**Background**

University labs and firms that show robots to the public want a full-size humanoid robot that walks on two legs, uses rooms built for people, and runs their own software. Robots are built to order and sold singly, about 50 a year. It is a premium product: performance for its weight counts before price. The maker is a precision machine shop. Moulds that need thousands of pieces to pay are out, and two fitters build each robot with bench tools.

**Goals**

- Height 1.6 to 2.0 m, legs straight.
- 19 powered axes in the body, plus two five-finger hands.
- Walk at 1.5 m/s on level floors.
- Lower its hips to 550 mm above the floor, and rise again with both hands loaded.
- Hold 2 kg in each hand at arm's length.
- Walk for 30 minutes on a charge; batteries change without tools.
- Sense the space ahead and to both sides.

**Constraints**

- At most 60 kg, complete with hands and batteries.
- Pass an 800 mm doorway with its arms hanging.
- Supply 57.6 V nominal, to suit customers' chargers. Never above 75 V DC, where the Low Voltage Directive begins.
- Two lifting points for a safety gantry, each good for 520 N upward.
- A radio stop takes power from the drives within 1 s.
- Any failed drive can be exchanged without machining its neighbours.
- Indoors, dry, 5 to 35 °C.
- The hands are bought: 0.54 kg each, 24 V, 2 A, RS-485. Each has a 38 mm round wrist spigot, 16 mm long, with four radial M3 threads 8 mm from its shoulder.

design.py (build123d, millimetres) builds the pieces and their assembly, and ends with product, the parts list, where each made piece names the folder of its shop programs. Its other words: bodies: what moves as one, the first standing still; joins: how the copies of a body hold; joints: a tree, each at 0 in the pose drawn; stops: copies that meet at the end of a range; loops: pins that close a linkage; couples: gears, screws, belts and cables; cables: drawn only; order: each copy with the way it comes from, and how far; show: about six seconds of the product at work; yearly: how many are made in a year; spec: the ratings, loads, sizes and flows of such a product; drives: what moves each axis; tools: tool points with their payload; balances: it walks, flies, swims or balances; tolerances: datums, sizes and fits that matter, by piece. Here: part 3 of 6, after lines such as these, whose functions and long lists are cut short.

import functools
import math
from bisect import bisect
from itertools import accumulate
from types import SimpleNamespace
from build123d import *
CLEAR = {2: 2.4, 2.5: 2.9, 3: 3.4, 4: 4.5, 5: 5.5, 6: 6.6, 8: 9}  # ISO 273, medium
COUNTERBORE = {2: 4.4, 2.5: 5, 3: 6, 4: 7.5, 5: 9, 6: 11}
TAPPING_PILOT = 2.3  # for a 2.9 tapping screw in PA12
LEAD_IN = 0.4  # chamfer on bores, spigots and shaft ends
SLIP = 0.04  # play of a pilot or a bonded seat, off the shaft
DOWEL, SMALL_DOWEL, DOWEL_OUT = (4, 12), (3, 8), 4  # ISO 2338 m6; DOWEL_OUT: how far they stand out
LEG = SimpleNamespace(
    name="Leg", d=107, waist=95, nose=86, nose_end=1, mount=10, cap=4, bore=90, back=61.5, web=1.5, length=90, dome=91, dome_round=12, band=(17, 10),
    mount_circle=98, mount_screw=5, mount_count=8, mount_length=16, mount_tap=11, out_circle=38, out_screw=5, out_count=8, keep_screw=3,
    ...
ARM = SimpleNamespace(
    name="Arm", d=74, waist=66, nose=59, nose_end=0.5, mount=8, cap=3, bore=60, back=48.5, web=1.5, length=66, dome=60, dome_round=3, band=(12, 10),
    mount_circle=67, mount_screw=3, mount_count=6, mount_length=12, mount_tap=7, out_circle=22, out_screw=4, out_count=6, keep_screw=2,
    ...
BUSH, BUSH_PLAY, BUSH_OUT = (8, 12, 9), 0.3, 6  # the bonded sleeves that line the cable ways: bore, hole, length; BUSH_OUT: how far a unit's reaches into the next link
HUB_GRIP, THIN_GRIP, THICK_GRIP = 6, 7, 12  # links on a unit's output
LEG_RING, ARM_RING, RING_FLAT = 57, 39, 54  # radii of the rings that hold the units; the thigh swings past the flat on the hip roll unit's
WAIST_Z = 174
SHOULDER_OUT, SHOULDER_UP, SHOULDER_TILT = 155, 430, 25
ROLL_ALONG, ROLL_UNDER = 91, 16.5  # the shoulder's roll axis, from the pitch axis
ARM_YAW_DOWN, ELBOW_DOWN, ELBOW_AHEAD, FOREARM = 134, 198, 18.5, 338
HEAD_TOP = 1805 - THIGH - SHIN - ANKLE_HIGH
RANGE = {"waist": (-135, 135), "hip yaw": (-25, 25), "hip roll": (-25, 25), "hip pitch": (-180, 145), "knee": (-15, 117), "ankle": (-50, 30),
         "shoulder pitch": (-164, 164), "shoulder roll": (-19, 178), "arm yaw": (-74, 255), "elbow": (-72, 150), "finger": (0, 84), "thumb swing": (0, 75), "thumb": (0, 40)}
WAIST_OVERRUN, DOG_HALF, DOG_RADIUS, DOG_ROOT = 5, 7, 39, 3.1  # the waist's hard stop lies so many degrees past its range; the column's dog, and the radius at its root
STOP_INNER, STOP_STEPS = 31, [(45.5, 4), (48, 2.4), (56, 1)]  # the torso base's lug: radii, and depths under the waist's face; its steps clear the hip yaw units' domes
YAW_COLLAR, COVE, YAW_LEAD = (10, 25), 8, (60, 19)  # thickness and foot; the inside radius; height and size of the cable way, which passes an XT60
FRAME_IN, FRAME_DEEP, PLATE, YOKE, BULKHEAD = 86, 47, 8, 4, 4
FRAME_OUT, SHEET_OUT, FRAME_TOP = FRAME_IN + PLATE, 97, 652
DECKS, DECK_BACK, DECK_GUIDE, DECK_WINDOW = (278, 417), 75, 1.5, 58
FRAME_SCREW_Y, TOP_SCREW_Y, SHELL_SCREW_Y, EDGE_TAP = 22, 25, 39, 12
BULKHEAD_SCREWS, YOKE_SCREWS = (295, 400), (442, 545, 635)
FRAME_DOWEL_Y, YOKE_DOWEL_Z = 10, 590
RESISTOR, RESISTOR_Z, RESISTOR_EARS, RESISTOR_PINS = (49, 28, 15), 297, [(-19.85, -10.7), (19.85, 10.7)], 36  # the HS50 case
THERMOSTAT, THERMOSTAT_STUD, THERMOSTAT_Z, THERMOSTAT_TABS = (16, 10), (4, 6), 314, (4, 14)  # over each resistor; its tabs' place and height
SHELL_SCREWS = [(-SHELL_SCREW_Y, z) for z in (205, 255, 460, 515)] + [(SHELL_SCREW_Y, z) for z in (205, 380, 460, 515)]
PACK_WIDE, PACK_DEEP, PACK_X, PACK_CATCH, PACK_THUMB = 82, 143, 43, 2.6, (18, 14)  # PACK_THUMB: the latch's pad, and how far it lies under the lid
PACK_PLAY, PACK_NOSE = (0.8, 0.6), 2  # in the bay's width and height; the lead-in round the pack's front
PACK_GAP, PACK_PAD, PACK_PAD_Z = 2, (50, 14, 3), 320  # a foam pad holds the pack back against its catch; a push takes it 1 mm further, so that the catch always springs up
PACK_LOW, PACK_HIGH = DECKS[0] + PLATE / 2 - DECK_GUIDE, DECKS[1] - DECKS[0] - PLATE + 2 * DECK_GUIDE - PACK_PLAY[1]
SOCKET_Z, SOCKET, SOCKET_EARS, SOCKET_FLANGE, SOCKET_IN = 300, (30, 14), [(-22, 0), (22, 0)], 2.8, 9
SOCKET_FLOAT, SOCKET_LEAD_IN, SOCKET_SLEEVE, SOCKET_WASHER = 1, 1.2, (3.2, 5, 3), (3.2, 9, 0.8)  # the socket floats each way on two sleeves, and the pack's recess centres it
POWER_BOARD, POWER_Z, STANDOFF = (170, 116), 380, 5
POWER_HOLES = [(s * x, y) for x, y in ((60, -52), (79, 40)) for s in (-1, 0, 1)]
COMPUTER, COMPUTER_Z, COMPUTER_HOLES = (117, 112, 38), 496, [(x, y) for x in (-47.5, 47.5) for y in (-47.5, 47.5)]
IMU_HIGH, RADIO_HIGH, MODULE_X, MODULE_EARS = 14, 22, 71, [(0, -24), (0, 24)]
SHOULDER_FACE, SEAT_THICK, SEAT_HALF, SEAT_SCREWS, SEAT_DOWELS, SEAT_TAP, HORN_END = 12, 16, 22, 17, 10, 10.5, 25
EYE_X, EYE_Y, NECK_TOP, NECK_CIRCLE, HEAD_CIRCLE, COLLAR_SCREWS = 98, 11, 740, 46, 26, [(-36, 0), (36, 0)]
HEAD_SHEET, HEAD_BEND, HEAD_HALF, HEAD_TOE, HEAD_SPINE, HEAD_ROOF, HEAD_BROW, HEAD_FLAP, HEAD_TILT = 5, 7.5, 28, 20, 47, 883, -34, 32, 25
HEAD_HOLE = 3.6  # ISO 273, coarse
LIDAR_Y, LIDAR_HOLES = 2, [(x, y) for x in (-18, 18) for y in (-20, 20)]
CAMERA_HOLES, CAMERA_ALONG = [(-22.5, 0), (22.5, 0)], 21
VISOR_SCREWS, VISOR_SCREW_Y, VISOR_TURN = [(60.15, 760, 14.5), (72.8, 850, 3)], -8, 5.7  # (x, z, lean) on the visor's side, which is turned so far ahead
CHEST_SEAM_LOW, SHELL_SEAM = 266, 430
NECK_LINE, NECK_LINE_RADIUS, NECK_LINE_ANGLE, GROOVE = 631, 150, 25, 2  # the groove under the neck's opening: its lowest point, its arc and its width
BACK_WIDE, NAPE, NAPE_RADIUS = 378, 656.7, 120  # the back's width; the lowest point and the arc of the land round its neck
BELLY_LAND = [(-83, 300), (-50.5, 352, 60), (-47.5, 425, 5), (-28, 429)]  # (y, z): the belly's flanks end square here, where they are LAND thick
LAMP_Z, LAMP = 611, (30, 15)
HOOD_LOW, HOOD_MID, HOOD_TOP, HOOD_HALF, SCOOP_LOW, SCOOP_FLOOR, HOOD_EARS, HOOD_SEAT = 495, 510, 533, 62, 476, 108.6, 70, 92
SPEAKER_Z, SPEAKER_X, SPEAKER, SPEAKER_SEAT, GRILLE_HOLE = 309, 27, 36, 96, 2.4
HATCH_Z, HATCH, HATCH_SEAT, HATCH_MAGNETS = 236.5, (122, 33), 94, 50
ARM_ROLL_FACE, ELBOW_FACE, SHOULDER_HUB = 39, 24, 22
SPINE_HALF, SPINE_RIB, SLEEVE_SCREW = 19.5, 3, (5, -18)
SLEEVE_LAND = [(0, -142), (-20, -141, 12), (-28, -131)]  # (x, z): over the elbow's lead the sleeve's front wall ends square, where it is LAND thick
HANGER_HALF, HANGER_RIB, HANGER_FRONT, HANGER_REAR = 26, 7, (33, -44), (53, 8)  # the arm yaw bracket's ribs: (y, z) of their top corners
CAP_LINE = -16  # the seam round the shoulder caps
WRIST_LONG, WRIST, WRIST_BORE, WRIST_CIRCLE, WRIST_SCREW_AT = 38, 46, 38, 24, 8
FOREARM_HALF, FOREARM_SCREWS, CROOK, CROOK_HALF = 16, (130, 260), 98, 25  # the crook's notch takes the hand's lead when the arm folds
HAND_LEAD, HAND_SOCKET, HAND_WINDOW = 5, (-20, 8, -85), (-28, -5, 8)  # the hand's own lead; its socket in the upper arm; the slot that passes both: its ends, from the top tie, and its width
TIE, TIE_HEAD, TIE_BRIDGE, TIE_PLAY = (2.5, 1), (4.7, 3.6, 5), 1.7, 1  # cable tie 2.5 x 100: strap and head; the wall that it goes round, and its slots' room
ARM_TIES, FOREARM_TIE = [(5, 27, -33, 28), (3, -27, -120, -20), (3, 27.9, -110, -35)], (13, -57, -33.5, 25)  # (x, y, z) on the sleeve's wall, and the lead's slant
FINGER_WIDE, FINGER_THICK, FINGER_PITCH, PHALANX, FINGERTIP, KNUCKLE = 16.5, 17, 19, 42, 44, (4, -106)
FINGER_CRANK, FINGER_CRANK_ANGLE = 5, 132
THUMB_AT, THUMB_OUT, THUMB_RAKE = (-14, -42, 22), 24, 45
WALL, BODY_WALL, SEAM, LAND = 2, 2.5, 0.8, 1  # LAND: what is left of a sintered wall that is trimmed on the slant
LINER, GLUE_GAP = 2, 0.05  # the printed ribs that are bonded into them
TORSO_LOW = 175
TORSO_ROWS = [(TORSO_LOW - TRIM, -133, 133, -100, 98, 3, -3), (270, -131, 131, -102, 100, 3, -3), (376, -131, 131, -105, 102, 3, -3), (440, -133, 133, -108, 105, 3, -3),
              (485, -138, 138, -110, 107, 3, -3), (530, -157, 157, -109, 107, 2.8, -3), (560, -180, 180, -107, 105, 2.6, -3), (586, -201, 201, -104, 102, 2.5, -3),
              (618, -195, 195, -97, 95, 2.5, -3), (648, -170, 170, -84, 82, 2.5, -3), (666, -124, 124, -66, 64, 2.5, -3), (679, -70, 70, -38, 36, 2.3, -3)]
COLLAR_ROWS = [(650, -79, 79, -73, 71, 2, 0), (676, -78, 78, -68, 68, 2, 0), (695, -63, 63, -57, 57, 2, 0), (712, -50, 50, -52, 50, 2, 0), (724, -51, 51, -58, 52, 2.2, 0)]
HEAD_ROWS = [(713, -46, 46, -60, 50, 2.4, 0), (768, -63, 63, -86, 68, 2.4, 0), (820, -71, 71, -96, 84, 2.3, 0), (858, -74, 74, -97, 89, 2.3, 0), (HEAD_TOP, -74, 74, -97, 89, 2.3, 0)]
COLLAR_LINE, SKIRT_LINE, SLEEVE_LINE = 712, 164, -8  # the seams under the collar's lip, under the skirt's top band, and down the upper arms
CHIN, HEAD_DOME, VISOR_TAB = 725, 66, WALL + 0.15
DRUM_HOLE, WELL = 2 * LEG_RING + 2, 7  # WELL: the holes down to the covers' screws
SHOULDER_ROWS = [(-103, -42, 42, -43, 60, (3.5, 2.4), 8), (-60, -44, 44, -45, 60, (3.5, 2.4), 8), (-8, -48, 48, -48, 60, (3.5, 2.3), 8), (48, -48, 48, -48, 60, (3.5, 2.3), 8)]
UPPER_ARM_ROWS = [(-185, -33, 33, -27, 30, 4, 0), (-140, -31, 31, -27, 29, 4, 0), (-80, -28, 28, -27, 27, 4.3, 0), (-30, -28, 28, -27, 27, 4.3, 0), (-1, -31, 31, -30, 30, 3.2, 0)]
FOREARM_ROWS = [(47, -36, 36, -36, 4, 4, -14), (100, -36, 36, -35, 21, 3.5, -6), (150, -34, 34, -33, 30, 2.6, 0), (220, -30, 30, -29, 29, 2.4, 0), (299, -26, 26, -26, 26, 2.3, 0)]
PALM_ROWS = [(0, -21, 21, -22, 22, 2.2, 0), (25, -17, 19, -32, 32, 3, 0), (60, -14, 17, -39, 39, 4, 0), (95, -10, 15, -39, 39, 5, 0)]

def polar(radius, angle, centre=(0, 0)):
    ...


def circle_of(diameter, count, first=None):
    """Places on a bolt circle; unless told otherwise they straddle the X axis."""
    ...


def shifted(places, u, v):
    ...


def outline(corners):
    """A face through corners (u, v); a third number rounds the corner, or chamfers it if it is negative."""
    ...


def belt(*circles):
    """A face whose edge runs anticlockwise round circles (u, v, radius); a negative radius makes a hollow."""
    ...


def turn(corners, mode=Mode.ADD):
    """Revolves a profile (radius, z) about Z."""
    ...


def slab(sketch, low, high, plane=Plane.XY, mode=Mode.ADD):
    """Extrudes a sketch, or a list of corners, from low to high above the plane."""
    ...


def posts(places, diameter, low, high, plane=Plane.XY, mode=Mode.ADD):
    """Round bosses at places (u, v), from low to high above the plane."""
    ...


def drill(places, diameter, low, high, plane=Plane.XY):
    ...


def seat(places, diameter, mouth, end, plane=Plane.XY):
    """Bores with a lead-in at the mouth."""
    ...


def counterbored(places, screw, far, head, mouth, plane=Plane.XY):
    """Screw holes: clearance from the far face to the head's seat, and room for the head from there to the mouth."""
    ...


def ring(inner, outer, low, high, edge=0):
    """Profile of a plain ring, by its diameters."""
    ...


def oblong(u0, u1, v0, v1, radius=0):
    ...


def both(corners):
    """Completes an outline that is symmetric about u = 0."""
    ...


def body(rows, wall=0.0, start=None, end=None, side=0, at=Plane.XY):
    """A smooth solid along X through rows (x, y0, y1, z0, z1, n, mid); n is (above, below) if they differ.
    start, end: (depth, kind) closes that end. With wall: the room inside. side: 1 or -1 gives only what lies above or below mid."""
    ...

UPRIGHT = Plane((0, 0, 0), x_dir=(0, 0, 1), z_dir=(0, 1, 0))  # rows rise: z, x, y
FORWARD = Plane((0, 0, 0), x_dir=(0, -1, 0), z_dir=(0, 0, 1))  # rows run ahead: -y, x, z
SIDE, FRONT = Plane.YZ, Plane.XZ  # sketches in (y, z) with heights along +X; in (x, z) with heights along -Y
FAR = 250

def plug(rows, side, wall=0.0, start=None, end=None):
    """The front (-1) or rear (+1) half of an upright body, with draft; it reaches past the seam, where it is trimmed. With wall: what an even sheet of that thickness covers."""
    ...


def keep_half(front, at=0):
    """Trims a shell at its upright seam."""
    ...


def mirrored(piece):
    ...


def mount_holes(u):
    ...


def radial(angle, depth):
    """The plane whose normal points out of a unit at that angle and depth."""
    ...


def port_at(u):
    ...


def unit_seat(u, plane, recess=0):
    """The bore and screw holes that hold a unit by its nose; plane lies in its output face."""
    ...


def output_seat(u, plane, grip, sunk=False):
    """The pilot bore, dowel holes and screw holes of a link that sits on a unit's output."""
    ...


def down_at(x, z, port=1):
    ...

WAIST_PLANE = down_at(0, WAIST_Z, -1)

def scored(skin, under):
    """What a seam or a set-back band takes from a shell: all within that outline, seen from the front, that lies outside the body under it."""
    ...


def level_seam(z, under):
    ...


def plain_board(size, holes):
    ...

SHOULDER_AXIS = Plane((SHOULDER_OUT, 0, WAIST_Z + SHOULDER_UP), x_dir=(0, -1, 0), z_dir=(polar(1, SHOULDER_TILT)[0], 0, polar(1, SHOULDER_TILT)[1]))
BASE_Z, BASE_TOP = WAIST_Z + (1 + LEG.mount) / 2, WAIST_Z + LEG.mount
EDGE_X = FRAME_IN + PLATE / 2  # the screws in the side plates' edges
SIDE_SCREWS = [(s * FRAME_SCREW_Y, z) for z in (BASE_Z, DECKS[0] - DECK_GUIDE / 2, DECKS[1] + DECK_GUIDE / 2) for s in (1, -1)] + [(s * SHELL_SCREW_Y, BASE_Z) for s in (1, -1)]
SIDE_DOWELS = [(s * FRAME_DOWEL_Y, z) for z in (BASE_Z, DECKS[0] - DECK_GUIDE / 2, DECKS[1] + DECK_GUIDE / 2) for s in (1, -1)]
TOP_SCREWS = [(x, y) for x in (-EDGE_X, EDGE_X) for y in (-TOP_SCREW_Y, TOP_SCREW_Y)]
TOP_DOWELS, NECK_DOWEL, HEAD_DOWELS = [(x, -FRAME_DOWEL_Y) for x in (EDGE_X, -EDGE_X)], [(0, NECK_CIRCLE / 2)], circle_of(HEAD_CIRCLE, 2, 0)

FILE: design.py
DOWEL_IN = DOWEL[1] - DOWEL_OUT + 1  # the depth of their holes in the plates' edges


def on_shoulder(along, across):
    """(x, z) of a place along the left shoulder's pitch axis, and above it."""
    return polar(across, SHOULDER_TILT + 90, polar(along, SHOULDER_TILT, (SHOULDER_OUT, WAIST_Z + SHOULDER_UP)))


def left_and_right(places):
    return [(s * x, z) for x, z in places for s in (1, -1)]


DECK_SCREWS, DECK_DOWELS = (left_and_right([(y, -DECK_GUIDE / 2)]) for y in (FRAME_SCREW_Y, FRAME_DOWEL_Y))
SEAT_MIDDLE = -1 - SEAT_THICK / 2
YOKE_SEAT_SCREWS, YOKE_SEAT_DOWELS = (left_and_right([on_shoulder(SHOULDER_FACE + SEAT_MIDDLE, s * across) for s in (1, -1)]) for across in (SEAT_SCREWS, SEAT_DOWELS))
YOKE_EDGE_DOWELS = left_and_right([(EDGE_X, YOKE_DOWEL_Z)])
YOKE_EDGE_SCREWS = left_and_right([(EDGE_X, z) for z in YOKE_SCREWS])
ARM_LEAD = on_shoulder(SHOULDER_FACE - port_at(ARM), 0)

def make_torso_base():
    """Behind, a lug reaches in under the waist unit's nose; the column's dog comes to lie flat on its flanks."""
    stop = RANGE["waist"][1] + WAIST_OVERRUN
    apex = (0, DOG_HALF / math.sin(math.radians(stop)))
    with BuildPart() as part:
        for radius, deep in STOP_STEPS:
            turn(ring(2 * STOP_INNER, 2 * radius, WAIST_Z - deep, WAIST_Z + 1))
        slab([apex, *[polar(FAR, 270 + s * stop, apex) for s in (1, -1)]], 0, FAR, mode=Mode.INTERSECT)
        drill(mount_holes(LEG), COUNTERBORE[LEG.mount_screw], 0, FAR, WAIST_PLANE)
        slab(both([(FRAME_IN, -LEG_RING, -10), (FRAME_IN, LEG_RING, -10)]), WAIST_Z + 1, BASE_TOP)
        unit_seat(LEG, WAIST_PLANE)
        for s in (1, -1):
            drill([(y, z) for y, z in SIDE_SCREWS if z == BASE_Z], 4, s * FRAME_IN, s * (FRAME_IN - EDGE_TAP), SIDE)
            drill(SIDE_DOWELS[:2], DOWEL[0], s * FRAME_IN, s * (FRAME_IN - DOWEL_IN), SIDE)
            drill(shifted(MODULE_EARS, s * MODULE_X, 0), 3, WAIST_Z, BASE_TOP)
    return part.part


def make_side_plate():
    """Drawn flat: u runs fore and aft, v is the height. The broad bar cools a brake resistor, and carries its thermostat."""
    windows = ((BASE_Z, DECKS[0]), (THERMOSTAT_Z + 1, DECKS[1]), (DECKS[1], 540), (540, FRAME_TOP - 12))
    with BuildPart() as part:
        slab(oblong(-FRAME_DEEP, FRAME_DEEP, WAIST_Z + 1, FRAME_TOP), 0, PLATE)
        for low, high in windows:
            slab(oblong(15 - FRAME_DEEP, FRAME_DEEP - 15, low + 7, high - 7, 12), 0, PLATE, mode=Mode.SUBTRACT)
        slab(oblong(EYE_Y - 8, EYE_Y + 8, FRAME_TOP - 9, FRAME_TOP + 9, 5.5), 0, PLATE, mode=Mode.SUBTRACT)  # the lifting eye's nut
        drill(SIDE_SCREWS, CLEAR[4], 0, PLATE)
        drill(SIDE_DOWELS, DOWEL[0], 0, PLATE)
        drill(SHELL_SCREWS + left_and_right(shifted(RESISTOR_EARS, 0, RESISTOR_Z)), 3, 0, PLATE)
        drill([(0, THERMOSTAT_Z)], THERMOSTAT_STUD[0], 0, PLATE)
        drill([(-FRAME_DOWEL_Y, PLATE / 2)], DOWEL[0], -FRAME_TOP, DOWEL_IN - FRAME_TOP, FRONT)
        for s in (1, -1):
            drill([(YOKE_DOWEL_Z, PLATE / 2)], DOWEL[0], s * FRAME_DEEP, s * (FRAME_DEEP - DOWEL_IN), SIDE)
            drill([(z, PLATE / 2) for z in BULKHEAD_SCREWS + YOKE_SCREWS], 4, s * FRAME_DEEP, s * (FRAME_DEEP - EDGE_TAP), SIDE)
        drill(left_and_right([(TOP_SCREW_Y, PLATE / 2)]), 4, -FRAME_TOP, EDGE_TAP - FRAME_TOP, FRONT)
    return part.part


def make_battery_deck():
    with BuildPart() as part:
        slab(both([(FRAME_IN, -FRAME_DEEP), (FRAME_IN, DECK_BACK)]), -PLATE / 2, PLATE / 2)
        for s in (1, -1):
            x = s * PACK_X
            slab(oblong(x - PACK_WIDE / 2 - 0.2, x + PACK_WIDE / 2 + 0.2, -FAR, FAR), PLATE / 2 - DECK_GUIDE, PLATE, mode=Mode.SUBTRACT)  # guide for a pack
            slab(oblong(x - s * 36, x + s * 28, 12 - FRAME_DEEP, DECK_WINDOW, 8), -PLATE, PLATE, mode=Mode.SUBTRACT)  # its latch catches in this window
            drill(DECK_SCREWS, 4, s * FRAME_IN, s * (FRAME_IN - EDGE_TAP), SIDE)
            drill(DECK_DOWELS, DOWEL[0], s * FRAME_IN, s * (FRAME_IN - DOWEL_IN), SIDE)
    return part.part


def socket_outline(play=0, x=0, z=0):
    u, v = (size / 2 + play for size in SOCKET)
    return oblong(x - u, x + u, z - v, z + v, 2 + play)


def make_bulkhead():
    with BuildPart() as part:
        slab(oblong(-SHEET_OUT, SHEET_OUT, DECKS[0], SHELL_SEAM - 2, 3), 0, BULKHEAD)
        slab(oblong(-70, 70, POWER_Z - 42, POWER_Z + 28, 8), 0, BULKHEAD, mode=Mode.SUBTRACT)
        for x in (-PACK_X, PACK_X):
            slab(socket_outline(SOCKET_FLOAT + 0.3, x, SOCKET_Z), 0, BULKHEAD, mode=Mode.SUBTRACT)
            drill(shifted(SOCKET_EARS, x, SOCKET_Z), 3, 0, BULKHEAD)
        drill(shifted(POWER_HOLES, 0, POWER_Z), 3, 0, BULKHEAD)
        drill(left_and_right([(EDGE_X, z) for z in BULKHEAD_SCREWS]), CLEAR[4], 0, BULKHEAD)
    return part.part


def make_shoulder_yoke():
    tip = [(*on_shoulder(SHOULDER_FACE - 1, s * SEAT_HALF), 5) for s in (-1, 1)]
    with BuildPart() as part:
        slab(both([(SHEET_OUT, SHELL_SEAM + 2, 3), (SHEET_OUT, YOKE_SCREWS[0] + 6, 3), (FRAME_OUT - 0.5, YOKE_SCREWS[0] + 10, 3), (FRAME_OUT - 0.5, 529, 10), *tip, (FRAME_OUT, FRAME_TOP, 10)]), 0, YOKE)
        slab(oblong(-76, 76, COMPUTER_Z - 38, COMPUTER_Z + 38, 12), 0, YOKE, mode=Mode.SUBTRACT)  # the computer breathes through it
        slab(oblong(-76, 76, 562, FRAME_TOP - 18, 12), 0, YOKE, mode=Mode.SUBTRACT)
        drill(left_and_right([ARM_LEAD]), 26, 0, YOKE)
        drill(YOKE_EDGE_SCREWS + YOKE_SEAT_SCREWS + shifted(COMPUTER_HOLES, 0, COMPUTER_Z), CLEAR[4], 0, YOKE)
        drill(YOKE_EDGE_DOWELS + YOKE_SEAT_DOWELS, DOWEL[0], 0, YOKE)
    return part.part


def make_shoulder_seat():
    with BuildPart() as part:
        with BuildSketch() as plate:
            Circle(ARM_RING + 0.5)
            Rectangle(2 * FRAME_DEEP, 2 * SEAT_HALF)
            fillet([v for v in plate.vertices() if 1 < abs(v.X) < ARM_RING], 6)
        slab(plate.sketch, -1 - SEAT_THICK, -1)
        unit_seat(ARM, Plane.XY, SEAT_THICK)
        for s in (1, -1):
            drill(left_and_right([(SEAT_SCREWS, SEAT_MIDDLE)]), 4, s * FRAME_DEEP, s * (FRAME_DEEP - SEAT_TAP), SIDE)
            drill(left_and_right([(SEAT_DOWELS, SEAT_MIDDLE)]), DOWEL[0], s * FRAME_DEEP, s * (FRAME_DEEP - DOWEL_IN), SIDE)  # they carry the arm's moment
    return part.part


def make_top_plate():
    top = FRAME_TOP + PLATE
    with BuildPart() as part:
        slab(both([(EYE_X + 11, -32, 14), (EYE_X + 11, 32, 14)]), FRAME_TOP, top)
        for s in (1, -1):
            slab(oblong(s * 44, s * 80, -21, 21, 8), FRAME_TOP, top, mode=Mode.SUBTRACT)
        seat([(0, 0)], 24, top, FRAME_TOP)
        counterbored(TOP_SCREWS, 4, FRAME_TOP, top - 4, top)
        drill(circle_of(NECK_CIRCLE, 4), 4, FRAME_TOP, top)
        drill(TOP_DOWELS + NECK_DOWEL, DOWEL[0], FRAME_TOP, top)
        drill(COLLAR_SCREWS, 3, FRAME_TOP, top)
        drill(left_and_right([(EYE_X, EYE_Y)]), 8, FRAME_TOP, top)
    return part.part


def make_lifting_eye():
    with BuildPart() as part:  # DIN 580 M8
        turn([(0, -13), (4, -13, -0.8), (4, 0), (10, 0), (10, 3), (5, 6), (0, 6)])
        with Locations(Pos(0, 0, 18) * Rot(90, 0, 0)):
            Torus(13.9, 3.9)
    return part.part


def make_power_board():
    return plain_board(POWER_BOARD, POWER_HOLES)


def make_brake_resistor():
    long, wide, high = RESISTOR
    with BuildPart() as part:
        slab(both([(high / 2, 0), (high / 2, high, 4)]), -long / 2, long / 2, SIDE)
        posts([(0, high / 2)], 2, -RESISTOR_PINS, RESISTOR_PINS, SIDE)
        for s in (1, -1):
            slab(oblong(s * long / 2, s * (long / 2 - 10), 0, s * wide / 2), 0, 2)
        drill(RESISTOR_EARS, 3.2, 0, 2)
    return part.part


def make_brake_thermostat():
    (d, high), (stud, long), (aside, top) = THERMOSTAT, THERMOSTAT_STUD, THERMOSTAT_TABS
    with BuildPart() as part:
        turn([(0, -long), (stud / 2, -long, -0.5), (stud / 2, 0), (d / 2, 0), (d / 2, high, -0.5), (0, high)])
        for y in (aside, -aside):
            slab(oblong(-2.4, 2.4, y - 0.4, y + 0.4), high, top)
    return part.part


def make_battery_pack():
    """z = 0 is its underside, y = 0 its connector face. The latch is a sprung tongue in its lid: the thumb presses its cranked end down while the fingers hook behind the grip's lip."""
    half, catch, top = PACK_WIDE / 2, FRAME_DEEP - PACK_GAP + DECK_WINDOW, PACK_HIGH
    crank, pad = PACK_DEEP - PACK_THUMB[0], PACK_HIGH - PACK_THUMB[1]
    with BuildPart() as part:
        slab(oblong(-half, half, 0, top, 1), -PACK_DEEP, 0, FRONT)
        slab(socket_outline(0.1, 0, SOCKET_Z - PACK_LOW), -SOCKET_IN - 1.5, 0, FRONT, Mode.SUBTRACT)
        chamfer(part.faces().sort_by(Axis.Y)[0].inner_wires()[0].edges(), SOCKET_LEAD_IN)
        slab([(0, 0, -PACK_NOSE), (FAR, 0), (FAR, top), (0, top, -PACK_NOSE)], -half, half, SIDE, Mode.INTERSECT)
        slab(both([(half, 0, -PACK_NOSE), (half, FAR)]), 0, top, mode=Mode.INTERSECT)
        slab([(PACK_DEEP, 70), (PACK_DEEP, 92), (PACK_DEEP - 3, 92), (PACK_DEEP - 3, 104, 3), (crank, 104, 3), (crank, 70, 8)], -30, 30, SIDE, Mode.SUBTRACT)  # grip
        slab([(catch - 40, top), (catch - 40, top - 8.5), (crank - 7, top - 8.5), (crank - 7, pad - 10.5), (PACK_DEEP, pad - 10.5), (PACK_DEEP, top)], -13, 13, SIDE, Mode.SUBTRACT)
        slab([(catch - 40, top - 2.5), (crank - 2.5, top - 2.5), (crank - 2.5, pad - 2.5), (PACK_DEEP, pad - 2.5), (PACK_DEEP, pad), (crank, pad, 2), (crank, top, 2), (catch, top),
              (catch, top + PACK_CATCH), (catch - 2, top + PACK_CATCH), (catch - 7, top), (catch - 40, top)], -12, 12, SIDE)
    return part.part


def make_battery_socket():
    with BuildPart() as part:
        slab(socket_outline(), -BULKHEAD - PACK_GAP - SOCKET_IN, 8)
        chamfer(part.faces().sort_by(Axis.Z)[0].edges(), SOCKET_LEAD_IN)
        slab(belt(*[(u, v, 10) for u, v in SOCKET_EARS]), 0, SOCKET_FLANGE)
        drill(SOCKET_EARS, SOCKET_SLEEVE[1] + 2 * SOCKET_FLOAT, 0, SOCKET_FLANGE)
    return part.part


def make_pack_pad():
    wide, high, thick = PACK_PAD
    with BuildPart() as part:
        slab(oblong(-wide / 2, wide / 2, -high / 2, high / 2), -thick, 0)
    return part.part


def make_computer():
    wide, high, thick = COMPUTER
    with BuildPart() as part:
        slab(oblong(-wide / 2, wide / 2, -high / 2, high / 2, 6), -thick, 0)
        drill(COMPUTER_HOLES, 4, 0, -9)
        turn(ring(24, 66, -8, 0), Mode.SUBTRACT)  # fan inlet
        with Locations(*[(x, high / 2, -thick / 2) for x in range(-42, 43, 7)]):  # heat sink outlet
            Box(4, 24, thick - 16, mode=Mode.SUBTRACT)
    return part.part


def module(high):
    with BuildPart() as part:
        slab(oblong(-12, 12, -19, 19, 2), 0, high)
        slab(belt(*[(u, v, 5) for u, v in MODULE_EARS]), 0, 2)
        drill(MODULE_EARS, CLEAR[3], 0, 2)
    return part.part


def make_inertial_unit():
    return module(IMU_HIGH)


def make_radio_receiver():
    return module(RADIO_HIGH)


# ================================================================ torso shells, and what they carry
HOOD_SCREWS = left_and_right([(HOOD_EARS, (HOOD_LOW + HOOD_TOP) / 2)])
SPEAKERS, MAGNETS = left_and_right([(SPEAKER_X, SPEAKER_Z)]), left_and_right([(HATCH_MAGNETS, HATCH_Z)])


def horn_line():
    """The left shoulder's horn ends here, square to the pitch axis."""
    return [on_shoulder(HORN_END, -90), on_shoulder(HORN_END, 90)]


@functools.cache
def torso_plug(side, wall=0):
    return plug(TORSO_ROWS, side, wall)


def shell_screws(side, low=0, high=FRAME_TOP):
    return [(y, z) for y, z in SHELL_SCREWS if y * side > 0 and low < z < high]


def shell_bosses(places):
    for s in (1, -1):
        posts(places, 12, s * FRAME_OUT, s * FAR, SIDE, Mode.SUBTRACT)


def shell_wells(places):
    for s in (1, -1):
        drill(places, CLEAR[3], s * FRAME_OUT, s * (FRAME_OUT + 3), SIDE)
        drill(places, WELL, s * (FRAME_OUT + 3), s * FAR, SIDE)


def hatch_outline(play=0):
    return oblong(-HATCH[0] / 2 - play, HATCH[0] / 2 + play, HATCH_Z - HATCH[1] / 2 - play, HATCH_Z + HATCH[1] / 2 + play, 3 + play)


def lamp_outline(play=0):
    return oblong(-LAMP[0] / 2 - play, LAMP[0] / 2 + play, LAMP_Z - LAMP[1] / 2 - play, LAMP_Z + LAMP[1] / 2 + play, 2 + play)


def hood_outline(play=0):
    return both([(HOOD_HALF + 1 + play, HOOD_LOW - play, 5), (HOOD_HALF - 4 + play, HOOD_TOP + play, 12)])


def sided(frame, s, own_x=False):
    """A frame of the left side, carried over to the right if s is -1. Its own Y is reversed; for mirrored pieces, its own X."""
    plane, across = Plane(frame), lambda v: Vector(s * v.X, v.Y, v.Z)
    return Plane(across(plane.origin), x_dir=across(plane.x_dir) * (s if own_x else 1), z_dir=across(plane.z_dir)).location


def bib_edge(play=0):
    """The left half of the U-shaped seam across the chest."""
    return [(114 + play, CHEST_SEAM_LOW - play, 100 + play), (122 + play, SHELL_SEAM - play, 10 - play), (FAR, SHELL_SEAM - play)]


def chest_outline():
    return outline(both([*bib_edge(), *horn_line(), (130, 692), (0, 643, 165)]))


def scoop_outline():
    return oblong(8 - HOOD_HALF, HOOD_HALF - 8, SCOOP_LOW, HOOD_LOW + 6, 3.5)


def grille_holes():
    return [hole for x, z in SPEAKERS for hole in shifted([(0, 0)] + circle_of(10, 6) + circle_of(19, 12) + circle_of(28, 18), x, z)]


@functools.cache
def neck_line():
    """The middle of the groove, a little ahead of the chest's surface; it runs out at both ends."""
    places = [polar(NECK_LINE_RADIUS, 270 + angle, (0, NECK_LINE + NECK_LINE_RADIUS)) for angle in range(-NECK_LINE_ANGLE, NECK_LINE_ANGLE + 1, 5)]
    first, *middle, last = [torso_plug(-1).find_intersection_points(Axis((x, -FAR, z), (0, 1, 0)))[0][0] - (0, 0.3, 0) for x, z in places]
    return Edge.make_spline([first - (0, GROOVE, 0), *middle, last - (0, GROOVE, 0)])


def make_chest_shell():
    with BuildPart() as part:
        add(torso_plug(-1))
        add(torso_plug(-1, BODY_WALL), mode=Mode.SUBTRACT)
        slab(chest_outline(), SEAM / 2, FAR, FRONT, Mode.INTERSECT)
        sweep(Face(Wire.make_circle(GROOVE / 2, Plane(neck_line() @ 0, z_dir=neck_line() % 0))), neck_line(), mode=Mode.SUBTRACT)
        slab(hood_outline(1), 0, FAR, FRONT, Mode.SUBTRACT)
        slab(scoop_outline(), SCOOP_FLOOR, FAR, FRONT, Mode.SUBTRACT)  # relief under the camera's view
        slab(lamp_outline(GLUE_GAP), 0, FAR, FRONT, Mode.SUBTRACT)
        drill(grille_holes(), GRILLE_HOLE, 0, FAR, FRONT)
        drill(shell_screws(-1, SHELL_SEAM), WELL, -FAR, FAR, SIDE)
    return part.part


def make_chest_rib():
    """Bonded into the chest shell."""
    places = shell_screws(-1, SHELL_SEAM)
    low, high = places[0][1] - 8, places[1][1] + 8
    with BuildPart() as room:
        add(torso_plug(-1, BODY_WALL + LINER))
        shell_bosses(places)
        posts(HOOD_SCREWS, 8, HOOD_SEAT, FAR, FRONT, Mode.SUBTRACT)
    with BuildPart() as part:
        add(torso_plug(-1, BODY_WALL + GLUE_GAP))
        slab(both([(FAR, low), (FAR, high), (HOOD_HALF + 3, high), (HOOD_HALF + 3, low + 18, 10)]), SHELL_SCREW_Y - 9, FAR, FRONT, Mode.INTERSECT)
        add(room.part, mode=Mode.SUBTRACT)
        shell_wells(places)
        drill(HOOD_SCREWS, TAPPING_PILOT, HOOD_SEAT, FAR, FRONT)
    return part.part


def make_speaker_baffle():
    with BuildPart() as part:
        add(torso_plug(-1, BODY_WALL + GLUE_GAP))
        slab(belt(*[(x, z, SPEAKER / 2 + 3) for x, z in SPEAKERS]), SPEAKER_SEAT - 3, FAR, FRONT, Mode.INTERSECT)
        drill(SPEAKERS, SPEAKER + 0.6, SPEAKER_SEAT - 3, SPEAKER_SEAT, FRONT)
        drill(SPEAKERS, SPEAKER - 4, SPEAKER_SEAT, FAR, FRONT)
    return part.part


def make_belly_shell():
    places = shell_screws(-1, 0, SHELL_SEAM)
    with BuildPart() as room:
        add(torso_plug(-1, BODY_WALL))
        shell_bosses(places)
        slab(hatch_outline(4), HATCH_SEAT - 4.5, FAR, FRONT, Mode.SUBTRACT)
    with BuildPart() as part:
        add(torso_plug(-1))
        add(room.part, mode=Mode.SUBTRACT)
        slab(both([*bib_edge(2 * SEAM), (FAR, TORSO_LOW)]), SEAM / 2, FAR, FRONT, Mode.INTERSECT)
        slab([*BELLY_LAND, (-FAR, SHELL_SEAM), (-FAR, BELLY_LAND[0][1])], -FAR, FAR, SIDE, Mode.SUBTRACT)
        shell_wells(places)
        slab(hatch_outline(1.5), HATCH_SEAT, FAR, FRONT, Mode.SUBTRACT)
        slab(oblong(-38.3, 38.3, HATCH_Z - 10.3, HATCH_Z + 10.3), HATCH_SEAT - 10, HATCH_SEAT, FRONT, Mode.SUBTRACT)
        drill(MAGNETS, 6.2, HATCH_SEAT - 3, HATCH_SEAT, FRONT)
    return part.part


def make_service_hatch():
    with BuildPart() as part:
        add(torso_plug(-1))
        slab(hatch_outline(), HATCH_SEAT, FAR, FRONT, Mode.INTERSECT)
        drill(MAGNETS, 6.2, HATCH_SEAT, HATCH_SEAT + 3, FRONT)
        slab(oblong(-40, 40, HATCH_Z - HATCH[1], HATCH_Z + 12, 3), HATCH_SEAT, HATCH_SEAT + 3, FRONT, Mode.SUBTRACT)  # a fingernail gets behind its lower edge
    return part.part


@functools.cache
def back_skin():
    with BuildPart() as room:
        add(torso_plug(1, BODY_WALL))
        shell_bosses(shell_screws(1))
    with BuildPart() as part:
        add(torso_plug(1))
        add(room.part, mode=Mode.SUBTRACT)
        shell_wells(shell_screws(1))
    return part.part


def horn_lands():
    """The room inside the back, a little short of where each horn is trimmed, drawn straight on: it takes the feather edge off the wall."""
    ends = (SHOULDER_AXIS.offset(HORN_END - 1.5 * LAND), Plane((BACK_WIDE / 2 - 1.5 * LAND, 0, 0), z_dir=(1, 0, 0)))
    planes = [Plane(sided(plane.location, s)) for plane in ends for s in (1, -1)]
    return [Solid.extrude(face, plane.z_dir * 2 * LAND) for plane in planes for face in (torso_plug(1, BODY_WALL) & Face.make_rect(8 * FAR, 8 * FAR, plane)).faces()]


def make_upper_back_shell():
    lands = horn_lands()
    with BuildSketch() as edge:
        add(outline(both([(FAR, SHELL_SEAM), *horn_line()])))
        Rectangle(BACK_WIDE, 8 * FAR, mode=Mode.INTERSECT)
    with BuildSketch() as neck:
        Ellipse(80, 74)
        RectangleRounded(2 * EYE_X + 38, 2 * EYE_Y + 22, 4)
    with BuildSketch() as vents:  # air in at the computers' fans, and out above them
        with Locations((0, COMPUTER_Z), (0, 590)):
            with GridLocations(56, 9, 2, 5):
                SlotOverall(48, 4)
    with BuildPart() as part:
        add(back_skin())
        slab(edge.sketch, -FAR, -SEAM / 2, FRONT, Mode.INTERSECT)
        slab(neck.sketch, FRAME_TOP - 6, FRAME_TOP + 40, mode=Mode.SUBTRACT)
        drill([(0, NAPE + NAPE_RADIUS)], 2 * NAPE_RADIUS, -FAR, 0, FRONT)
        add(lands, mode=Mode.SUBTRACT)
        slab(vents.sketch, -FAR, -60, FRONT, Mode.SUBTRACT)
    return part.part


def make_lower_back_shell():
    with BuildPart() as part:
        add(back_skin())
        slab(oblong(-FAR, FAR, TORSO_LOW, SHELL_SEAM - SEAM), -FAR, -SEAM / 2, FRONT, Mode.INTERSECT)
        slab(oblong(-FRAME_IN, FRAME_IN, PACK_LOW - 1.5, PACK_LOW + PACK_HIGH + PACK_CATCH + 1, 2), -FAR, -60, FRONT, Mode.SUBTRACT)  # battery bay
    return part.part


def make_chest_camera():
    with BuildPart() as part:
        slab(hood_outline(), HOOD_SEAT - 8, 120, FRONT)
        slab([(-80, HOOD_LOW), (-80, HOOD_TOP), (-107, HOOD_TOP), (-119, HOOD_MID), (-112, HOOD_MID), (-112, HOOD_LOW)], -FAR, FAR, SIDE, Mode.INTERSECT)
        slab(belt(*[(u, v, 5) for u, v in HOOD_SCREWS]), HOOD_SEAT - 2, HOOD_SEAT, FRONT)
        drill(HOOD_SCREWS, 3.2, HOOD_SEAT - 2, HOOD_SEAT, FRONT)
    return part.part


def make_chest_camera_glass():
    with BuildPart() as part:
        slab(oblong(1 - HOOD_HALF, HOOD_HALF - 1, HOOD_LOW, HOOD_MID, 6), 112, 117, FRONT)
        drill([(x, (HOOD_LOW + HOOD_MID) / 2) for x in (-47.5, -12, 12, 47.5)], 8, 116.5, 117, FRONT)
    return part.part


def make_status_display():
    with BuildPart() as part:
        slab(lamp_outline(), HOOD_SEAT, 98, FRONT)
        slab(lamp_outline(4), HOOD_SEAT - 4, HOOD_SEAT, FRONT)
    return part.part


def make_speaker():
    with BuildPart() as part:
        turn([(0, -2), (6, -2), (SPEAKER / 2 - 3, 0), (SPEAKER / 2, 0), (SPEAKER / 2, -3), (9, -6), (9, -11), (0, -11)])
    return part.part


def make_service_ports():
    with BuildPart() as part:
        slab(oblong(-38, 38, HATCH_Z - 10, HATCH_Z + 10), HATCH_SEAT - 22, HATCH_SEAT, FRONT)
        slab(oblong(-44, 44, HATCH_Z - 15, HATCH_Z + 15, 2), HATCH_SEAT - 6.5, HATCH_SEAT - 4.5, FRONT)
        for x, wide, high in ((-24, 11.9, 8.4), (0, 12.5, 5.1), (24, 12.5, 5.1)):  # RJ45 and two USB A
            slab(oblong(x - wide / 2, x + wide / 2, HATCH_Z - high / 2, HATCH_Z + high / 2), HATCH_SEAT - 13, HATCH_SEAT, FRONT, Mode.SUBTRACT)
    return part.part


def make_hatch_magnet():
    with BuildPart() as part:
        posts([(0, 0)], 6, 0, 3)
    return part.part


# ================================================================ neck and head
NECK_FOOT = FRAME_TOP + PLATE
FLAP_PLANE = Plane((0, HEAD_BROW, HEAD_ROOF)).rotated((HEAD_TILT, 0, 0))  # the top face of the head frame's front flap


def make_neck_post():
    with BuildPart() as part:
        turn([(9, NECK_FOOT - 3, -LEAD_IN), (12 - SLIP / 2, NECK_FOOT - 3, -LEAD_IN), (12 - SLIP / 2, NECK_FOOT), (28, NECK_FOOT), (28, NECK_FOOT + 4, -0.5), (17, NECK_FOOT + 4, 1),
              (17, NECK_TOP, -0.5), (9, NECK_TOP, -LEAD_IN)])
        drill(circle_of(NECK_CIRCLE, 4), CLEAR[4], NECK_FOOT, NECK_FOOT + 4)
        drill(NECK_DOWEL, DOWEL[0], NECK_FOOT, NECK_FOOT + 4)
        drill(circle_of(HEAD_CIRCLE, 4), 3, NECK_TOP, NECK_TOP - 10)
        drill(HEAD_DOWELS, SMALL_DOWEL[0], NECK_TOP, NECK_TOP + DOWEL_OUT - SMALL_DOWEL[1] - 0.5)
    return part.part


def make_collar():
    seam = level_seam(COLLAR_LINE, body(COLLAR_ROWS, SEAM, at=UPRIGHT))
    with BuildPart() as room:
        add(body(COLLAR_ROWS, WALL, at=UPRIGHT))
        for x, _ in COLLAR_SCREWS:
            slab(oblong(math.copysign(abs(x) - 6, x), math.copysign(FAR, x), -8, 8), NECK_FOOT - 1, NECK_FOOT + 3, mode=Mode.SUBTRACT)
    with BuildPart() as part:
        add(body(COLLAR_ROWS, at=UPRIGHT))
        add(room.part, mode=Mode.SUBTRACT)
        add(seam, mode=Mode.SUBTRACT)
        slab(oblong(-FAR, FAR, -FRAME_DEEP - YOKE - 1, FRAME_DEEP + YOKE + 1), 0, NECK_FOOT, mode=Mode.SUBTRACT)
        drill(COLLAR_SCREWS, CLEAR[3], NECK_FOOT, NECK_FOOT + 3)
    return part.part


def make_head_frame():
    """A bent strip: foot, spine, a roof that the lidar hangs from, and a flap that tilts the camera."""
    t, r = HEAD_SHEET, HEAD_BEND
    tip = polar(HEAD_FLAP, 180 + HEAD_TILT, (HEAD_BROW, HEAD_ROOF))
    with BuildPart() as part:
        slab([(-HEAD_TOE, NECK_TOP), (HEAD_SPINE, NECK_TOP, r + t), (HEAD_SPINE, HEAD_ROOF, r + t), (HEAD_BROW, HEAD_ROOF, r + t), tip, polar(t, 270 + HEAD_TILT, tip),
              (HEAD_BROW + t * math.tan(math.radians(HEAD_TILT / 2)), HEAD_ROOF - t, r), (HEAD_SPINE - t, HEAD_ROOF - t, r), (HEAD_SPINE - t, NECK_TOP + t, r), (-HEAD_TOE, NECK_TOP + t)],
             -HEAD_HALF, HEAD_HALF, SIDE)
        drill([(0, 0)], 16, NECK_TOP, NECK_TOP + t)
        drill(circle_of(HEAD_CIRCLE, 4), HEAD_HOLE, NECK_TOP, NECK_TOP + t)
        drill(HEAD_DOWELS, SMALL_DOWEL[0], NECK_TOP, NECK_TOP + t)
        drill([(0, 0)], 34, HEAD_ROOF - t, HEAD_ROOF)  # a driver reaches the foot's screws through it
        drill(shifted(LIDAR_HOLES, 0, LIDAR_Y), HEAD_HOLE, HEAD_ROOF - t, HEAD_ROOF)
        drill(shifted(CAMERA_HOLES, 0, -CAMERA_ALONG), HEAD_HOLE, -t, 0, FLAP_PLANE)
        drill(HEAD_SCREWS, HEAD_HOLE, -HEAD_SPINE, t - HEAD_SPINE, FRONT)
    return part.part


HEAD_SCREWS = left_and_right([(16, 772), (16, 806)])
VISOR_VENTS = [(around, up) for up, count in ((0, 7), (16, 7), (32, 5), (48, 3)) for around in range(-9 * (count - 1), 9 * count, 18)]


def head_plug(side, wall=0):
    return plug(HEAD_ROWS, side, wall, end=(HEAD_DOME, "dome"))


def vent_plane(around, up):
    flat, rise = polar(1, up)
    return Plane((0, -18, HEAD_TOP - HEAD_DOME - 8), z_dir=(*polar(flat, around - 90), rise))


def visor_planes():
    """The screws that hold the visor on the head shell's tabs."""
    flat = lambda s, lean: polar(polar(1, lean)[0], -90 + s * (90 - VISOR_TURN))
    return [Plane((s * x, VISOR_SCREW_Y, z), x_dir=(*polar(1, 90 - s * VISOR_TURN), 0), z_dir=(*flat(s, lean), -polar(1, lean)[1])) for x, z, lean in VISOR_SCREWS for s in (1, -1)]


def make_visor():
    with BuildPart() as part:
        add(head_plug(-1))
        add(head_plug(-1, WALL), mode=Mode.SUBTRACT)
        slab(oblong(-FAR, FAR, CHIN, 4 * FAR), SEAM, FAR, FRONT, Mode.INTERSECT)
        with Locations(*[vent_plane(*vent).offset(75) for vent in VISOR_VENTS]):
            Cylinder(1.5, 40, mode=Mode.SUBTRACT)
        with Locations(*visor_planes()):
            Cylinder(CLEAR[3] / 2, 4 * WALL, mode=Mode.SUBTRACT)
    return part.part


def make_head_shell():
    with BuildPart() as room:
        add(head_plug(1, 2 * WALL))
        posts(HEAD_SCREWS, 9, -HEAD_SPINE, -FAR, FRONT, Mode.SUBTRACT)
    with BuildPart() as part:
        add(head_plug(1))
        add(room.part, mode=Mode.SUBTRACT)
        slab(oblong(-FAR, FAR, CHIN, 4 * FAR), -FAR, 0, FRONT, Mode.INTERSECT)
        drill(HEAD_SCREWS, 4, -HEAD_SPINE, -HEAD_SPINE - 6, FRONT)
        for plane in visor_planes():
            slab(belt((0, 0, 4.5), (13, 0, 4.5)), -VISOR_TAB - 6, -VISOR_TAB, plane)
            drill([(0, 0)], 4, -VISOR_TAB - 6, -VISOR_TAB, plane)
    return part.part


def make_lidar():
    """It looks ahead and to both sides, through the visor; the head's back is closed."""
    with BuildPart() as part:
        slab(oblong(-32.5, 32.5, -32.5, 32.5, 8), -34, 0)
        turn([(0, -34), (24, -34), (24, -60, 23), (0, -60)])
        drill(LIDAR_HOLES, 3, 0, -6)
    return part.part


def make_head_camera():
    with BuildPart() as part:
        slab(belt((-32.5, -12.5, 12.5), (32.5, -12.5, 12.5)), -5, 20, FRONT)
        drill([(x, -12.5) for x in (-32, -17, 4, 33)], 9, 19.5, 20, FRONT)
        drill(CAMERA_HOLES, 3, 0, -6)
    return part.part


# ================================================================ shoulders and arms
ARM_ROLL_PLANE = Plane((0, ARM_ROLL_FACE, 0), x_dir=(0, 0, 1), z_dir=(0, 1, 0))

# The pitch bracket is drawn with the pitch axis level: the roll axis at its origin
BRACKET_PITCH_PLANE = Plane((SHOULDER_FACE - ROLL_ALONG, 0, ROLL_UNDER), x_dir=(0, -1, 0), z_dir=(1, 0, 0))
BRACKET_ROLL_PLANE = Plane((0, ARM_ROLL_FACE, 0), x_dir=(-1, 0, 0), z_dir=(0, 1, 0))
ELBOW_PLANE = Plane((ELBOW_FACE, -ELBOW_AHEAD, -ELBOW_DOWN), x_dir=(0, 0, 1), z_dir=(1, 0, 0))
CAP_SCREWS, CAP_SEAM = left_and_right([(12, -54)]), ARM_ROLL_FACE - ARM.mount - 3
BEAM_END, YAW_LEAD_Z = FOREARM - WRIST_LONG, port_at(ARM) - ARM_YAW_DOWN
# A tie's frame: X along the hand's lead, Z from the sleeve's wall toward it
ARM_TIE_PLANES = [Plane((x, y, z), x_dir=(polar(1, slant)[0], 0, polar(1, slant)[1]), z_dir=(0, y, 0)) for x, y, z, slant in ARM_TIES]
FOREARM_TIE_PLANE = Plane(FOREARM_TIE[:3], x_dir=(*polar(1, 270 - FOREARM_TIE[3]), 0), z_dir=(0, 0, 1))


def tie_loop(thick):
    """A band of that thickness round the hand's lead and a strip of the sleeve's wall."""
    r = HAND_LEAD / 2
    outer, inner = (outline(both([(r + t, -TIE_BRIDGE - t, 0.5 + t), (r + t, HAND_LEAD + t, r + t)])) for t in (thick, 0))
    return outer - inner


def tie_slots(plane):
    half = (TIE[0] + TIE_PLAY) / 2
    slab(tie_loop(TIE[1] + TIE_PLAY), -half, half, Plane(plane.location * SIDE.location), Mode.SUBTRACT)


def make_cable_tie():
    (wide, thick), (across, high, long), r = TIE, TIE_HEAD, HAND_LEAD / 2
    with BuildPart() as part:
        slab(tie_loop(thick), -wide / 2, wide / 2, SIDE)
        slab(oblong(r, r + high, thick, thick + long, 0.5), -across / 2, across / 2, SIDE)
    return part.part


def make_left_shoulder_bracket():
    face, half, back = SHOULDER_FACE - ROLL_ALONG, ARM.flange / 2, ARM_ROLL_FACE - 1
    web, low, high = face + SHOULDER_HUB - THIN_GRIP, ROLL_UNDER - half, ROLL_UNDER + half
    with BuildPart() as part:
        with BuildSketch() as plate:
            Circle(ARM_RING)
            add(outline(oblong(web, 0, low, high)))
            fillet(plate.vertices().filter_by_position(Axis.X, web + 1, -1), 9)
        slab(plate.sketch, -back, ARM.mount - ARM_ROLL_FACE, FRONT)
        slab([(back, high), (-half, high, half), (-half, low, half), (back, low)], web, web + THIN_GRIP, SIDE)
        posts([(0, 0)], ARM.flange - 2, 0, SHOULDER_HUB, BRACKET_PITCH_PLANE)
        unit_seat(ARM, BRACKET_ROLL_PLANE)
        output_seat(ARM, BRACKET_PITCH_PLANE, SHOULDER_HUB)
    return part.part


def make_right_shoulder_bracket():
    return mirrored(make_left_shoulder_bracket())


def make_arm_yaw_bracket():
    """The arm hangs on it. Ribs along both edges make it an H in section, against the pitch drive's moment."""
    half, back, low, rear = HANGER_HALF, ARM_ROLL_FACE + THIN_GRIP, 1 - ARM_YAW_DOWN, HANGER_REAR[0]
    with BuildSketch() as plate:
        Circle(ARM_RING)
        add(outline(oblong(-half, half, 0, back)))
        fillet(plate.vertices().filter_by_position(Axis.Y, 1, ARM_RING), 7)
    with BuildPart() as part:
        slab([(half, low), (half, half, half), (-half, half, half), (-half, low)], -rear, -ARM_ROLL_FACE, FRONT)
        slab(both([(half - HANGER_RIB, low), (half - HANGER_RIB, HANGER_REAR[1]), (half, HANGER_REAR[1]), (half, half)]), -rear, -back, FRONT, Mode.SUBTRACT)
        slab(both([(half, low), (half, HANGER_FRONT[1]), (half - HANGER_RIB, HANGER_FRONT[1]), (half - HANGER_RIB, ARM.mount - ARM_YAW_DOWN, COVE + 0.2)]), -ARM_ROLL_FACE, -HANGER_FRONT[0], FRONT)
        slab(plate.sketch, low, ARM.mount - ARM_YAW_DOWN)
        unit_seat(ARM, down_at(0, -ARM_YAW_DOWN), COVE)
        output_seat(ARM, ARM_ROLL_PLANE, THIN_GRIP, sunk=True)
        drill(CAP_SCREWS, CLEAR[3], -back, -ARM_ROLL_FACE, FRONT)
        slab(belt((-9, YAW_LEAD_Z, 7), (9, YAW_LEAD_Z, 7)), -back, -ARM_ROLL_FACE, FRONT, Mode.SUBTRACT)  # the yaw unit is plugged through it
    return part.part


@functools.cache
def shoulder_skin():
    ends, back = dict(end=(48, "dome"), at=UPRIGHT), ARM_ROLL_FACE + THIN_GRIP
    seam = level_seam(CAP_LINE, body(SHOULDER_ROWS, SEAM, **ends))
    with BuildPart() as room:
        add(body(SHOULDER_ROWS, WALL, **ends))
        posts(CAP_SCREWS, 9, 0, FAR, FRONT, Mode.SUBTRACT)
        posts(CAP_SCREWS, 11, -back, -FAR, FRONT, Mode.SUBTRACT)
    with BuildPart() as part:
        add(body(SHOULDER_ROWS, **ends))
        add(room.part, mode=Mode.SUBTRACT)
        add(seam, mode=Mode.SUBTRACT)
        slab([(-FAR, -56), (0, -56), (0, -34), (FAR, -34), (FAR, FAR), (-FAR, FAR)], -ARM_ROLL_FACE - 0.5, -CAP_SEAM, FRONT, Mode.SUBTRACT)  # the track of the bracket, and of the lead that lies flat on it
        slab(oblong(-21, ARM_ROLL_FACE - 2, -56, -12, 8), -FAR, -25, SIDE, Mode.SUBTRACT)  # its hub comes in here when the arm swings in
    return part.part


@functools.cache
def make_left_shoulder_front_cap():
    with BuildPart() as part:
        add(shoulder_skin())
        keep_half(True, CAP_SEAM)
        posts(CAP_SCREWS, 9, -ARM_ROLL_FACE, 0, FRONT)
        drill(CAP_SCREWS, 4, -ARM_ROLL_FACE, 8 - ARM_ROLL_FACE, FRONT)
    return part.part


@functools.cache
def make_left_shoulder_rear_cap():
    back = ARM_ROLL_FACE + THIN_GRIP
    with BuildPart() as part:
        add(shoulder_skin())
        keep_half(False, CAP_SEAM)
        drill(CAP_SCREWS, CLEAR[3], -back, -back - 3, FRONT)
        drill(CAP_SCREWS, WELL, -back - 3, -FAR, FRONT)
    return part.part


def make_right_shoulder_front_cap():
    return mirrored(make_left_shoulder_front_cap())


def make_right_shoulder_rear_cap():
    return mirrored(make_left_shoulder_rear_cap())


def make_left_upper_arm():
    """A channel, open toward the body, from the yaw output down to the ring that holds the elbow unit."""
    half, web, out, low = SPINE_HALF, ELBOW_FACE - ARM.mount, ELBOW_FACE - 1, ARM_RING + 8 - ELBOW_DOWN
    with BuildPart() as part:
        with BuildSketch() as plate:
            with Locations((-ELBOW_AHEAD, -ELBOW_DOWN)):
                Circle(ARM_RING)
            add(outline(oblong(-half, half, -ELBOW_DOWN, 0)))
            fillet(plate.vertices().filter_by_position(Axis.Y, 1 - ELBOW_DOWN, -1), 7)
        slab(plate.sketch, web, out, SIDE)
        slab([(out, half), (-half, half, half), (-half, -half, half), (out, -half)], -THIN_GRIP, 0)
        slab(both([(half - SPINE_RIB, -THIN_GRIP, 4.1), (half - SPINE_RIB, low), (half, low), (half, -1)]), 0, web, SIDE)
        unit_seat(ARM, ELBOW_PLANE)
        output_seat(ARM, down_at(0, 0), THIN_GRIP)
        drill([SLEEVE_SCREW], 3, -half, half, FRONT)
    return part.part


def make_right_upper_arm():
    return mirrored(make_left_upper_arm())


@functools.cache
def make_left_upper_arm_sleeve():
    screw, seam = [SLEEVE_SCREW], scored(oblong(SLEEVE_LINE - SEAM, SLEEVE_LINE + SEAM, -FAR, FAR), body(UPPER_ARM_ROWS, SEAM, at=UPRIGHT))
    with BuildPart() as room:
        add(body(UPPER_ARM_ROWS, WALL, at=UPRIGHT))
        for s in (1, -1):
            posts(screw, 11, s * (SPINE_HALF + 0.05), s * FAR, FRONT, Mode.SUBTRACT)
    with BuildPart() as part:
        add(body(UPPER_ARM_ROWS, at=UPRIGHT))
        add(room.part, mode=Mode.SUBTRACT)
        add(seam, mode=Mode.SUBTRACT)
        drill([(0, 0)], 2 * ARM_RING + 8, -FAR, FAR, ELBOW_PLANE)
        slab(belt((ARM_RING, 0, 14), (ARM_RING + 22, -3, 7)), -FAR, -ELBOW_FACE, ELBOW_PLANE, Mode.SUBTRACT)  # the elbow's lead comes out here
        slab([(0, -FAR), *SLEEVE_LAND, (SLEEVE_LAND[-1][0], -FAR)], ELBOW_AHEAD, FAR, FRONT, Mode.SUBTRACT)
        start, end, wide = HAND_WINDOW
        slab(oblong(start, end, -wide / 2, wide / 2, HAND_LEAD / 2), -3 * WALL, WALL, ARM_TIE_PLANES[0], Mode.SUBTRACT)
        for plane in ARM_TIE_PLANES:
            tie_slots(plane)
        for s in (1, -1):
            drill(screw, CLEAR[3], 0, s * (SPINE_HALF + 2), FRONT)
            drill(screw, WELL, s * (SPINE_HALF + 2), s * FAR, FRONT)
    return part.part


def make_right_upper_arm_sleeve():
    return mirrored(make_left_upper_arm_sleeve())


def make_left_forearm():
    """A disc on the elbow's output, and a pocketed beam; its neck dips so that the arm can fold."""
    half, out = FOREARM_HALF, ELBOW_FACE + THIN_GRIP
    with BuildPart() as part:
        with BuildSketch() as plate:
            Circle(ARM_RING - 1)
            add(outline(oblong(-80, 0, -24, -2, 1)))
            fillet(plate.vertices().filter_by_position(Axis.X, -50, -1), 7)
        slab(plate.sketch, ELBOW_FACE, out, SIDE)
        slab([(-50, -24, 1), (-50, -2, 1), (-80, -2), (-125, half, 30), (-BEAM_END, half), (-BEAM_END, -half), (-115, -half, 30), (-80, -24)], -half, half, SIDE)
        slab(oblong(-80, -50, -24, -2, 1), half, ELBOW_FACE, SIDE)
        slab([(-56, -20, 6), (-56, -6, 6), (-82, -6, 20), (-126, half - 3, 20), (12 - BEAM_END, half - 3, 6), (12 - BEAM_END, 5 - half, 6), (-112, 5 - half, 20), (-80, -20, 20)], -half, half - 3, SIDE, Mode.SUBTRACT)
        output_seat(ARM, SIDE.offset(ELBOW_FACE), THIN_GRIP, sunk=True)
        drill(circle_of(WRIST_CIRCLE, 4), 3, BEAM_END, BEAM_END - 8, FRONT)
        drill([(0, 0)], BUSH[1], BEAM_END, BEAM_END - 13, FRONT)  # the adapter's pilot, and the hand's lead
        drill([(0, -y) for y in FOREARM_SCREWS], 3, -half, 5 - half)
    return part.part


def make_right_forearm():
    return mirrored(make_left_forearm())


def make_forearm_sleeve():
    places, under = [(0, -y) for y in FOREARM_SCREWS], -FOREARM_HALF
    with BuildPart() as room:
        add(body(FOREARM_ROWS, WALL, at=FORWARD))
        posts(places, 11, under, -FAR, mode=Mode.SUBTRACT)
    with BuildPart() as part:
        add(body(FOREARM_ROWS, at=FORWARD))
        add(room.part, mode=Mode.SUBTRACT)
        slab(oblong(under - 1, 1 - under, -10, 1 - under, 1), 0, FAR, FRONT, Mode.SUBTRACT)  # it slides on over the beam
        slab(oblong(-CROOK_HALF, CROOK_HALF, -CROOK, 0, 1), -5, FAR, mode=Mode.SUBTRACT)  # notch in the crook of the elbow
        for s in (1, -1):  # it fits both arms
            tie_slots(Plane(sided(FOREARM_TIE_PLANE.location, s)))
        drill(places, CLEAR[3], under, under - 3)
        drill(places, WELL, under - 3, -FAR)
    return part.part


def wrist_planes():
    return [radial(45 + 90 * k, WRIST_SCREW_AT) for k in range(4)]


def make_wrist_adapter():
    """A cup for the hand's wrist; z = 0 is its mouth. Twelve holes let the hand be set in steps of 30 degrees."""
    floor = 4 - WRIST_LONG
    with BuildPart() as part:
        turn([(WRIST_BORE / 2, 0, -LEAD_IN), (WRIST / 2, 0, -1), (WRIST / 2, -WRIST_LONG, -1), (6 - SLIP / 2, -WRIST_LONG), (6 - SLIP / 2, -WRIST_LONG - 2, -LEAD_IN), (4.75, -WRIST_LONG - 2),
              (4.75, floor), (WRIST_BORE / 2, floor)])
        drill(circle_of(WRIST_CIRCLE, 12, 0), CLEAR[3], floor, -WRIST_LONG)
        for plane in wrist_planes():
            drill([(0, 0)], CLEAR[3], WRIST_BORE / 2 - 1, WRIST / 2, plane)
    return part.part


# ================================================================ hands: one bought unit each, in its moving parts
# A finger's frame: X along it, Y toward the palm, Z along the knuckle's pin
KNUCKLES = [Plane((*KNUCKLE, FINGER_PITCH * k), x_dir=(0, -1, 0), z_dir=(0, 0, -1)) for k in (1.5, 0.5, -0.5, -1.5)]
THUMB_SWING = Plane(THUMB_AT, x_dir=(0, 0, 1), z_dir=(0, -1, 0))
THUMB_KNUCKLE = Plane((THUMB_OUT, 0, 10), x_dir=(polar(1, THUMB_RAKE)[0], 0, polar(1, THUMB_RAKE)[1]), z_dir=(0, -1, 0))
LINK_ROOT, LINK_END = polar(FINGER_CRANK, FINGER_CRANK_ANGLE), polar(FINGER_CRANK, -FINGER_CRANK_ANGLE)
FINGER_LINK = math.dist(LINK_ROOT, (PHALANX + LINK_END[0], LINK_END[1]))


def knuckle(plane, stem, crank):
    """A slotted lug with the joint's pin and the link's pin; its stem runs that far along X."""
    slab(belt((0, 0, 7), (stem, 0, 6)), -4.5, 4.5, plane)
    slab(oblong(-8, 8, -8, 8), -1.5, 1.5, plane, Mode.SUBTRACT)
    posts([crank], 1.5, -1.5, 1.5, plane)
    for s in (1, -1):
        posts([(0, 0)], 3, s * 4.5, s * FINGER_WIDE / 2, plane)


def make_left_palm():
    with BuildPart() as part:
        add(body(PALM_ROWS, at=FORWARD))
        posts([(0, 0)], WRIST_BORE - SLIP, -2 * WRIST_SCREW_AT, 0, FRONT)
        for plane in wrist_planes():
            drill([(0, 0)], 3, WRIST_BORE / 2 - 7, WRIST_BORE / 2, Plane(FRONT.location * plane.location))
        for plane in KNUCKLES:
            knuckle(plane, -14, LINK_ROOT)
        slab([(-9, -9, 9), (40, -9), (40, 40), (-9, 40)], -12.2, 36, THUMB_SWING, Mode.SUBTRACT)  # the thumb swings in this hollow
        posts([(0, 0)], 4, -13, 0, THUMB_SWING)
    return part.part


def make_right_palm():
    return mirrored(make_left_palm())


def make_thumb_base():
    with BuildPart() as part:
        turn([(0, 8), (8.5, 8, 4), (8.5, -12), (0, -12)])
        knuckle(THUMB_KNUCKLE, -24, LINK_ROOT)
        drill([(0, 0)], 4.1, -12, 0.2)
    return part.part


def make_finger_phalanx():
    r = FINGER_THICK / 2
    with BuildPart() as part:
        slab(belt((0, 0, r), (PHALANX, 0, r)), -FINGER_WIDE / 2, FINGER_WIDE / 2)
        fillet(part.edges().filter_by(Axis.Z, reverse=True), 3.5)
        slab(oblong(-r, PHALANX + r, 1.3 - r, r - 1.3), -4.7, 4.7, mode=Mode.SUBTRACT)  # the link's tunnel
        for x in (0, PHALANX):
            slab(oblong(x - 9, x + 9, 0, r), -4.7, 4.7, mode=Mode.SUBTRACT)
        drill([(0, 0), (PHALANX, 0)], 3.1, -FINGER_WIDE, FINGER_WIDE)
    return part.part
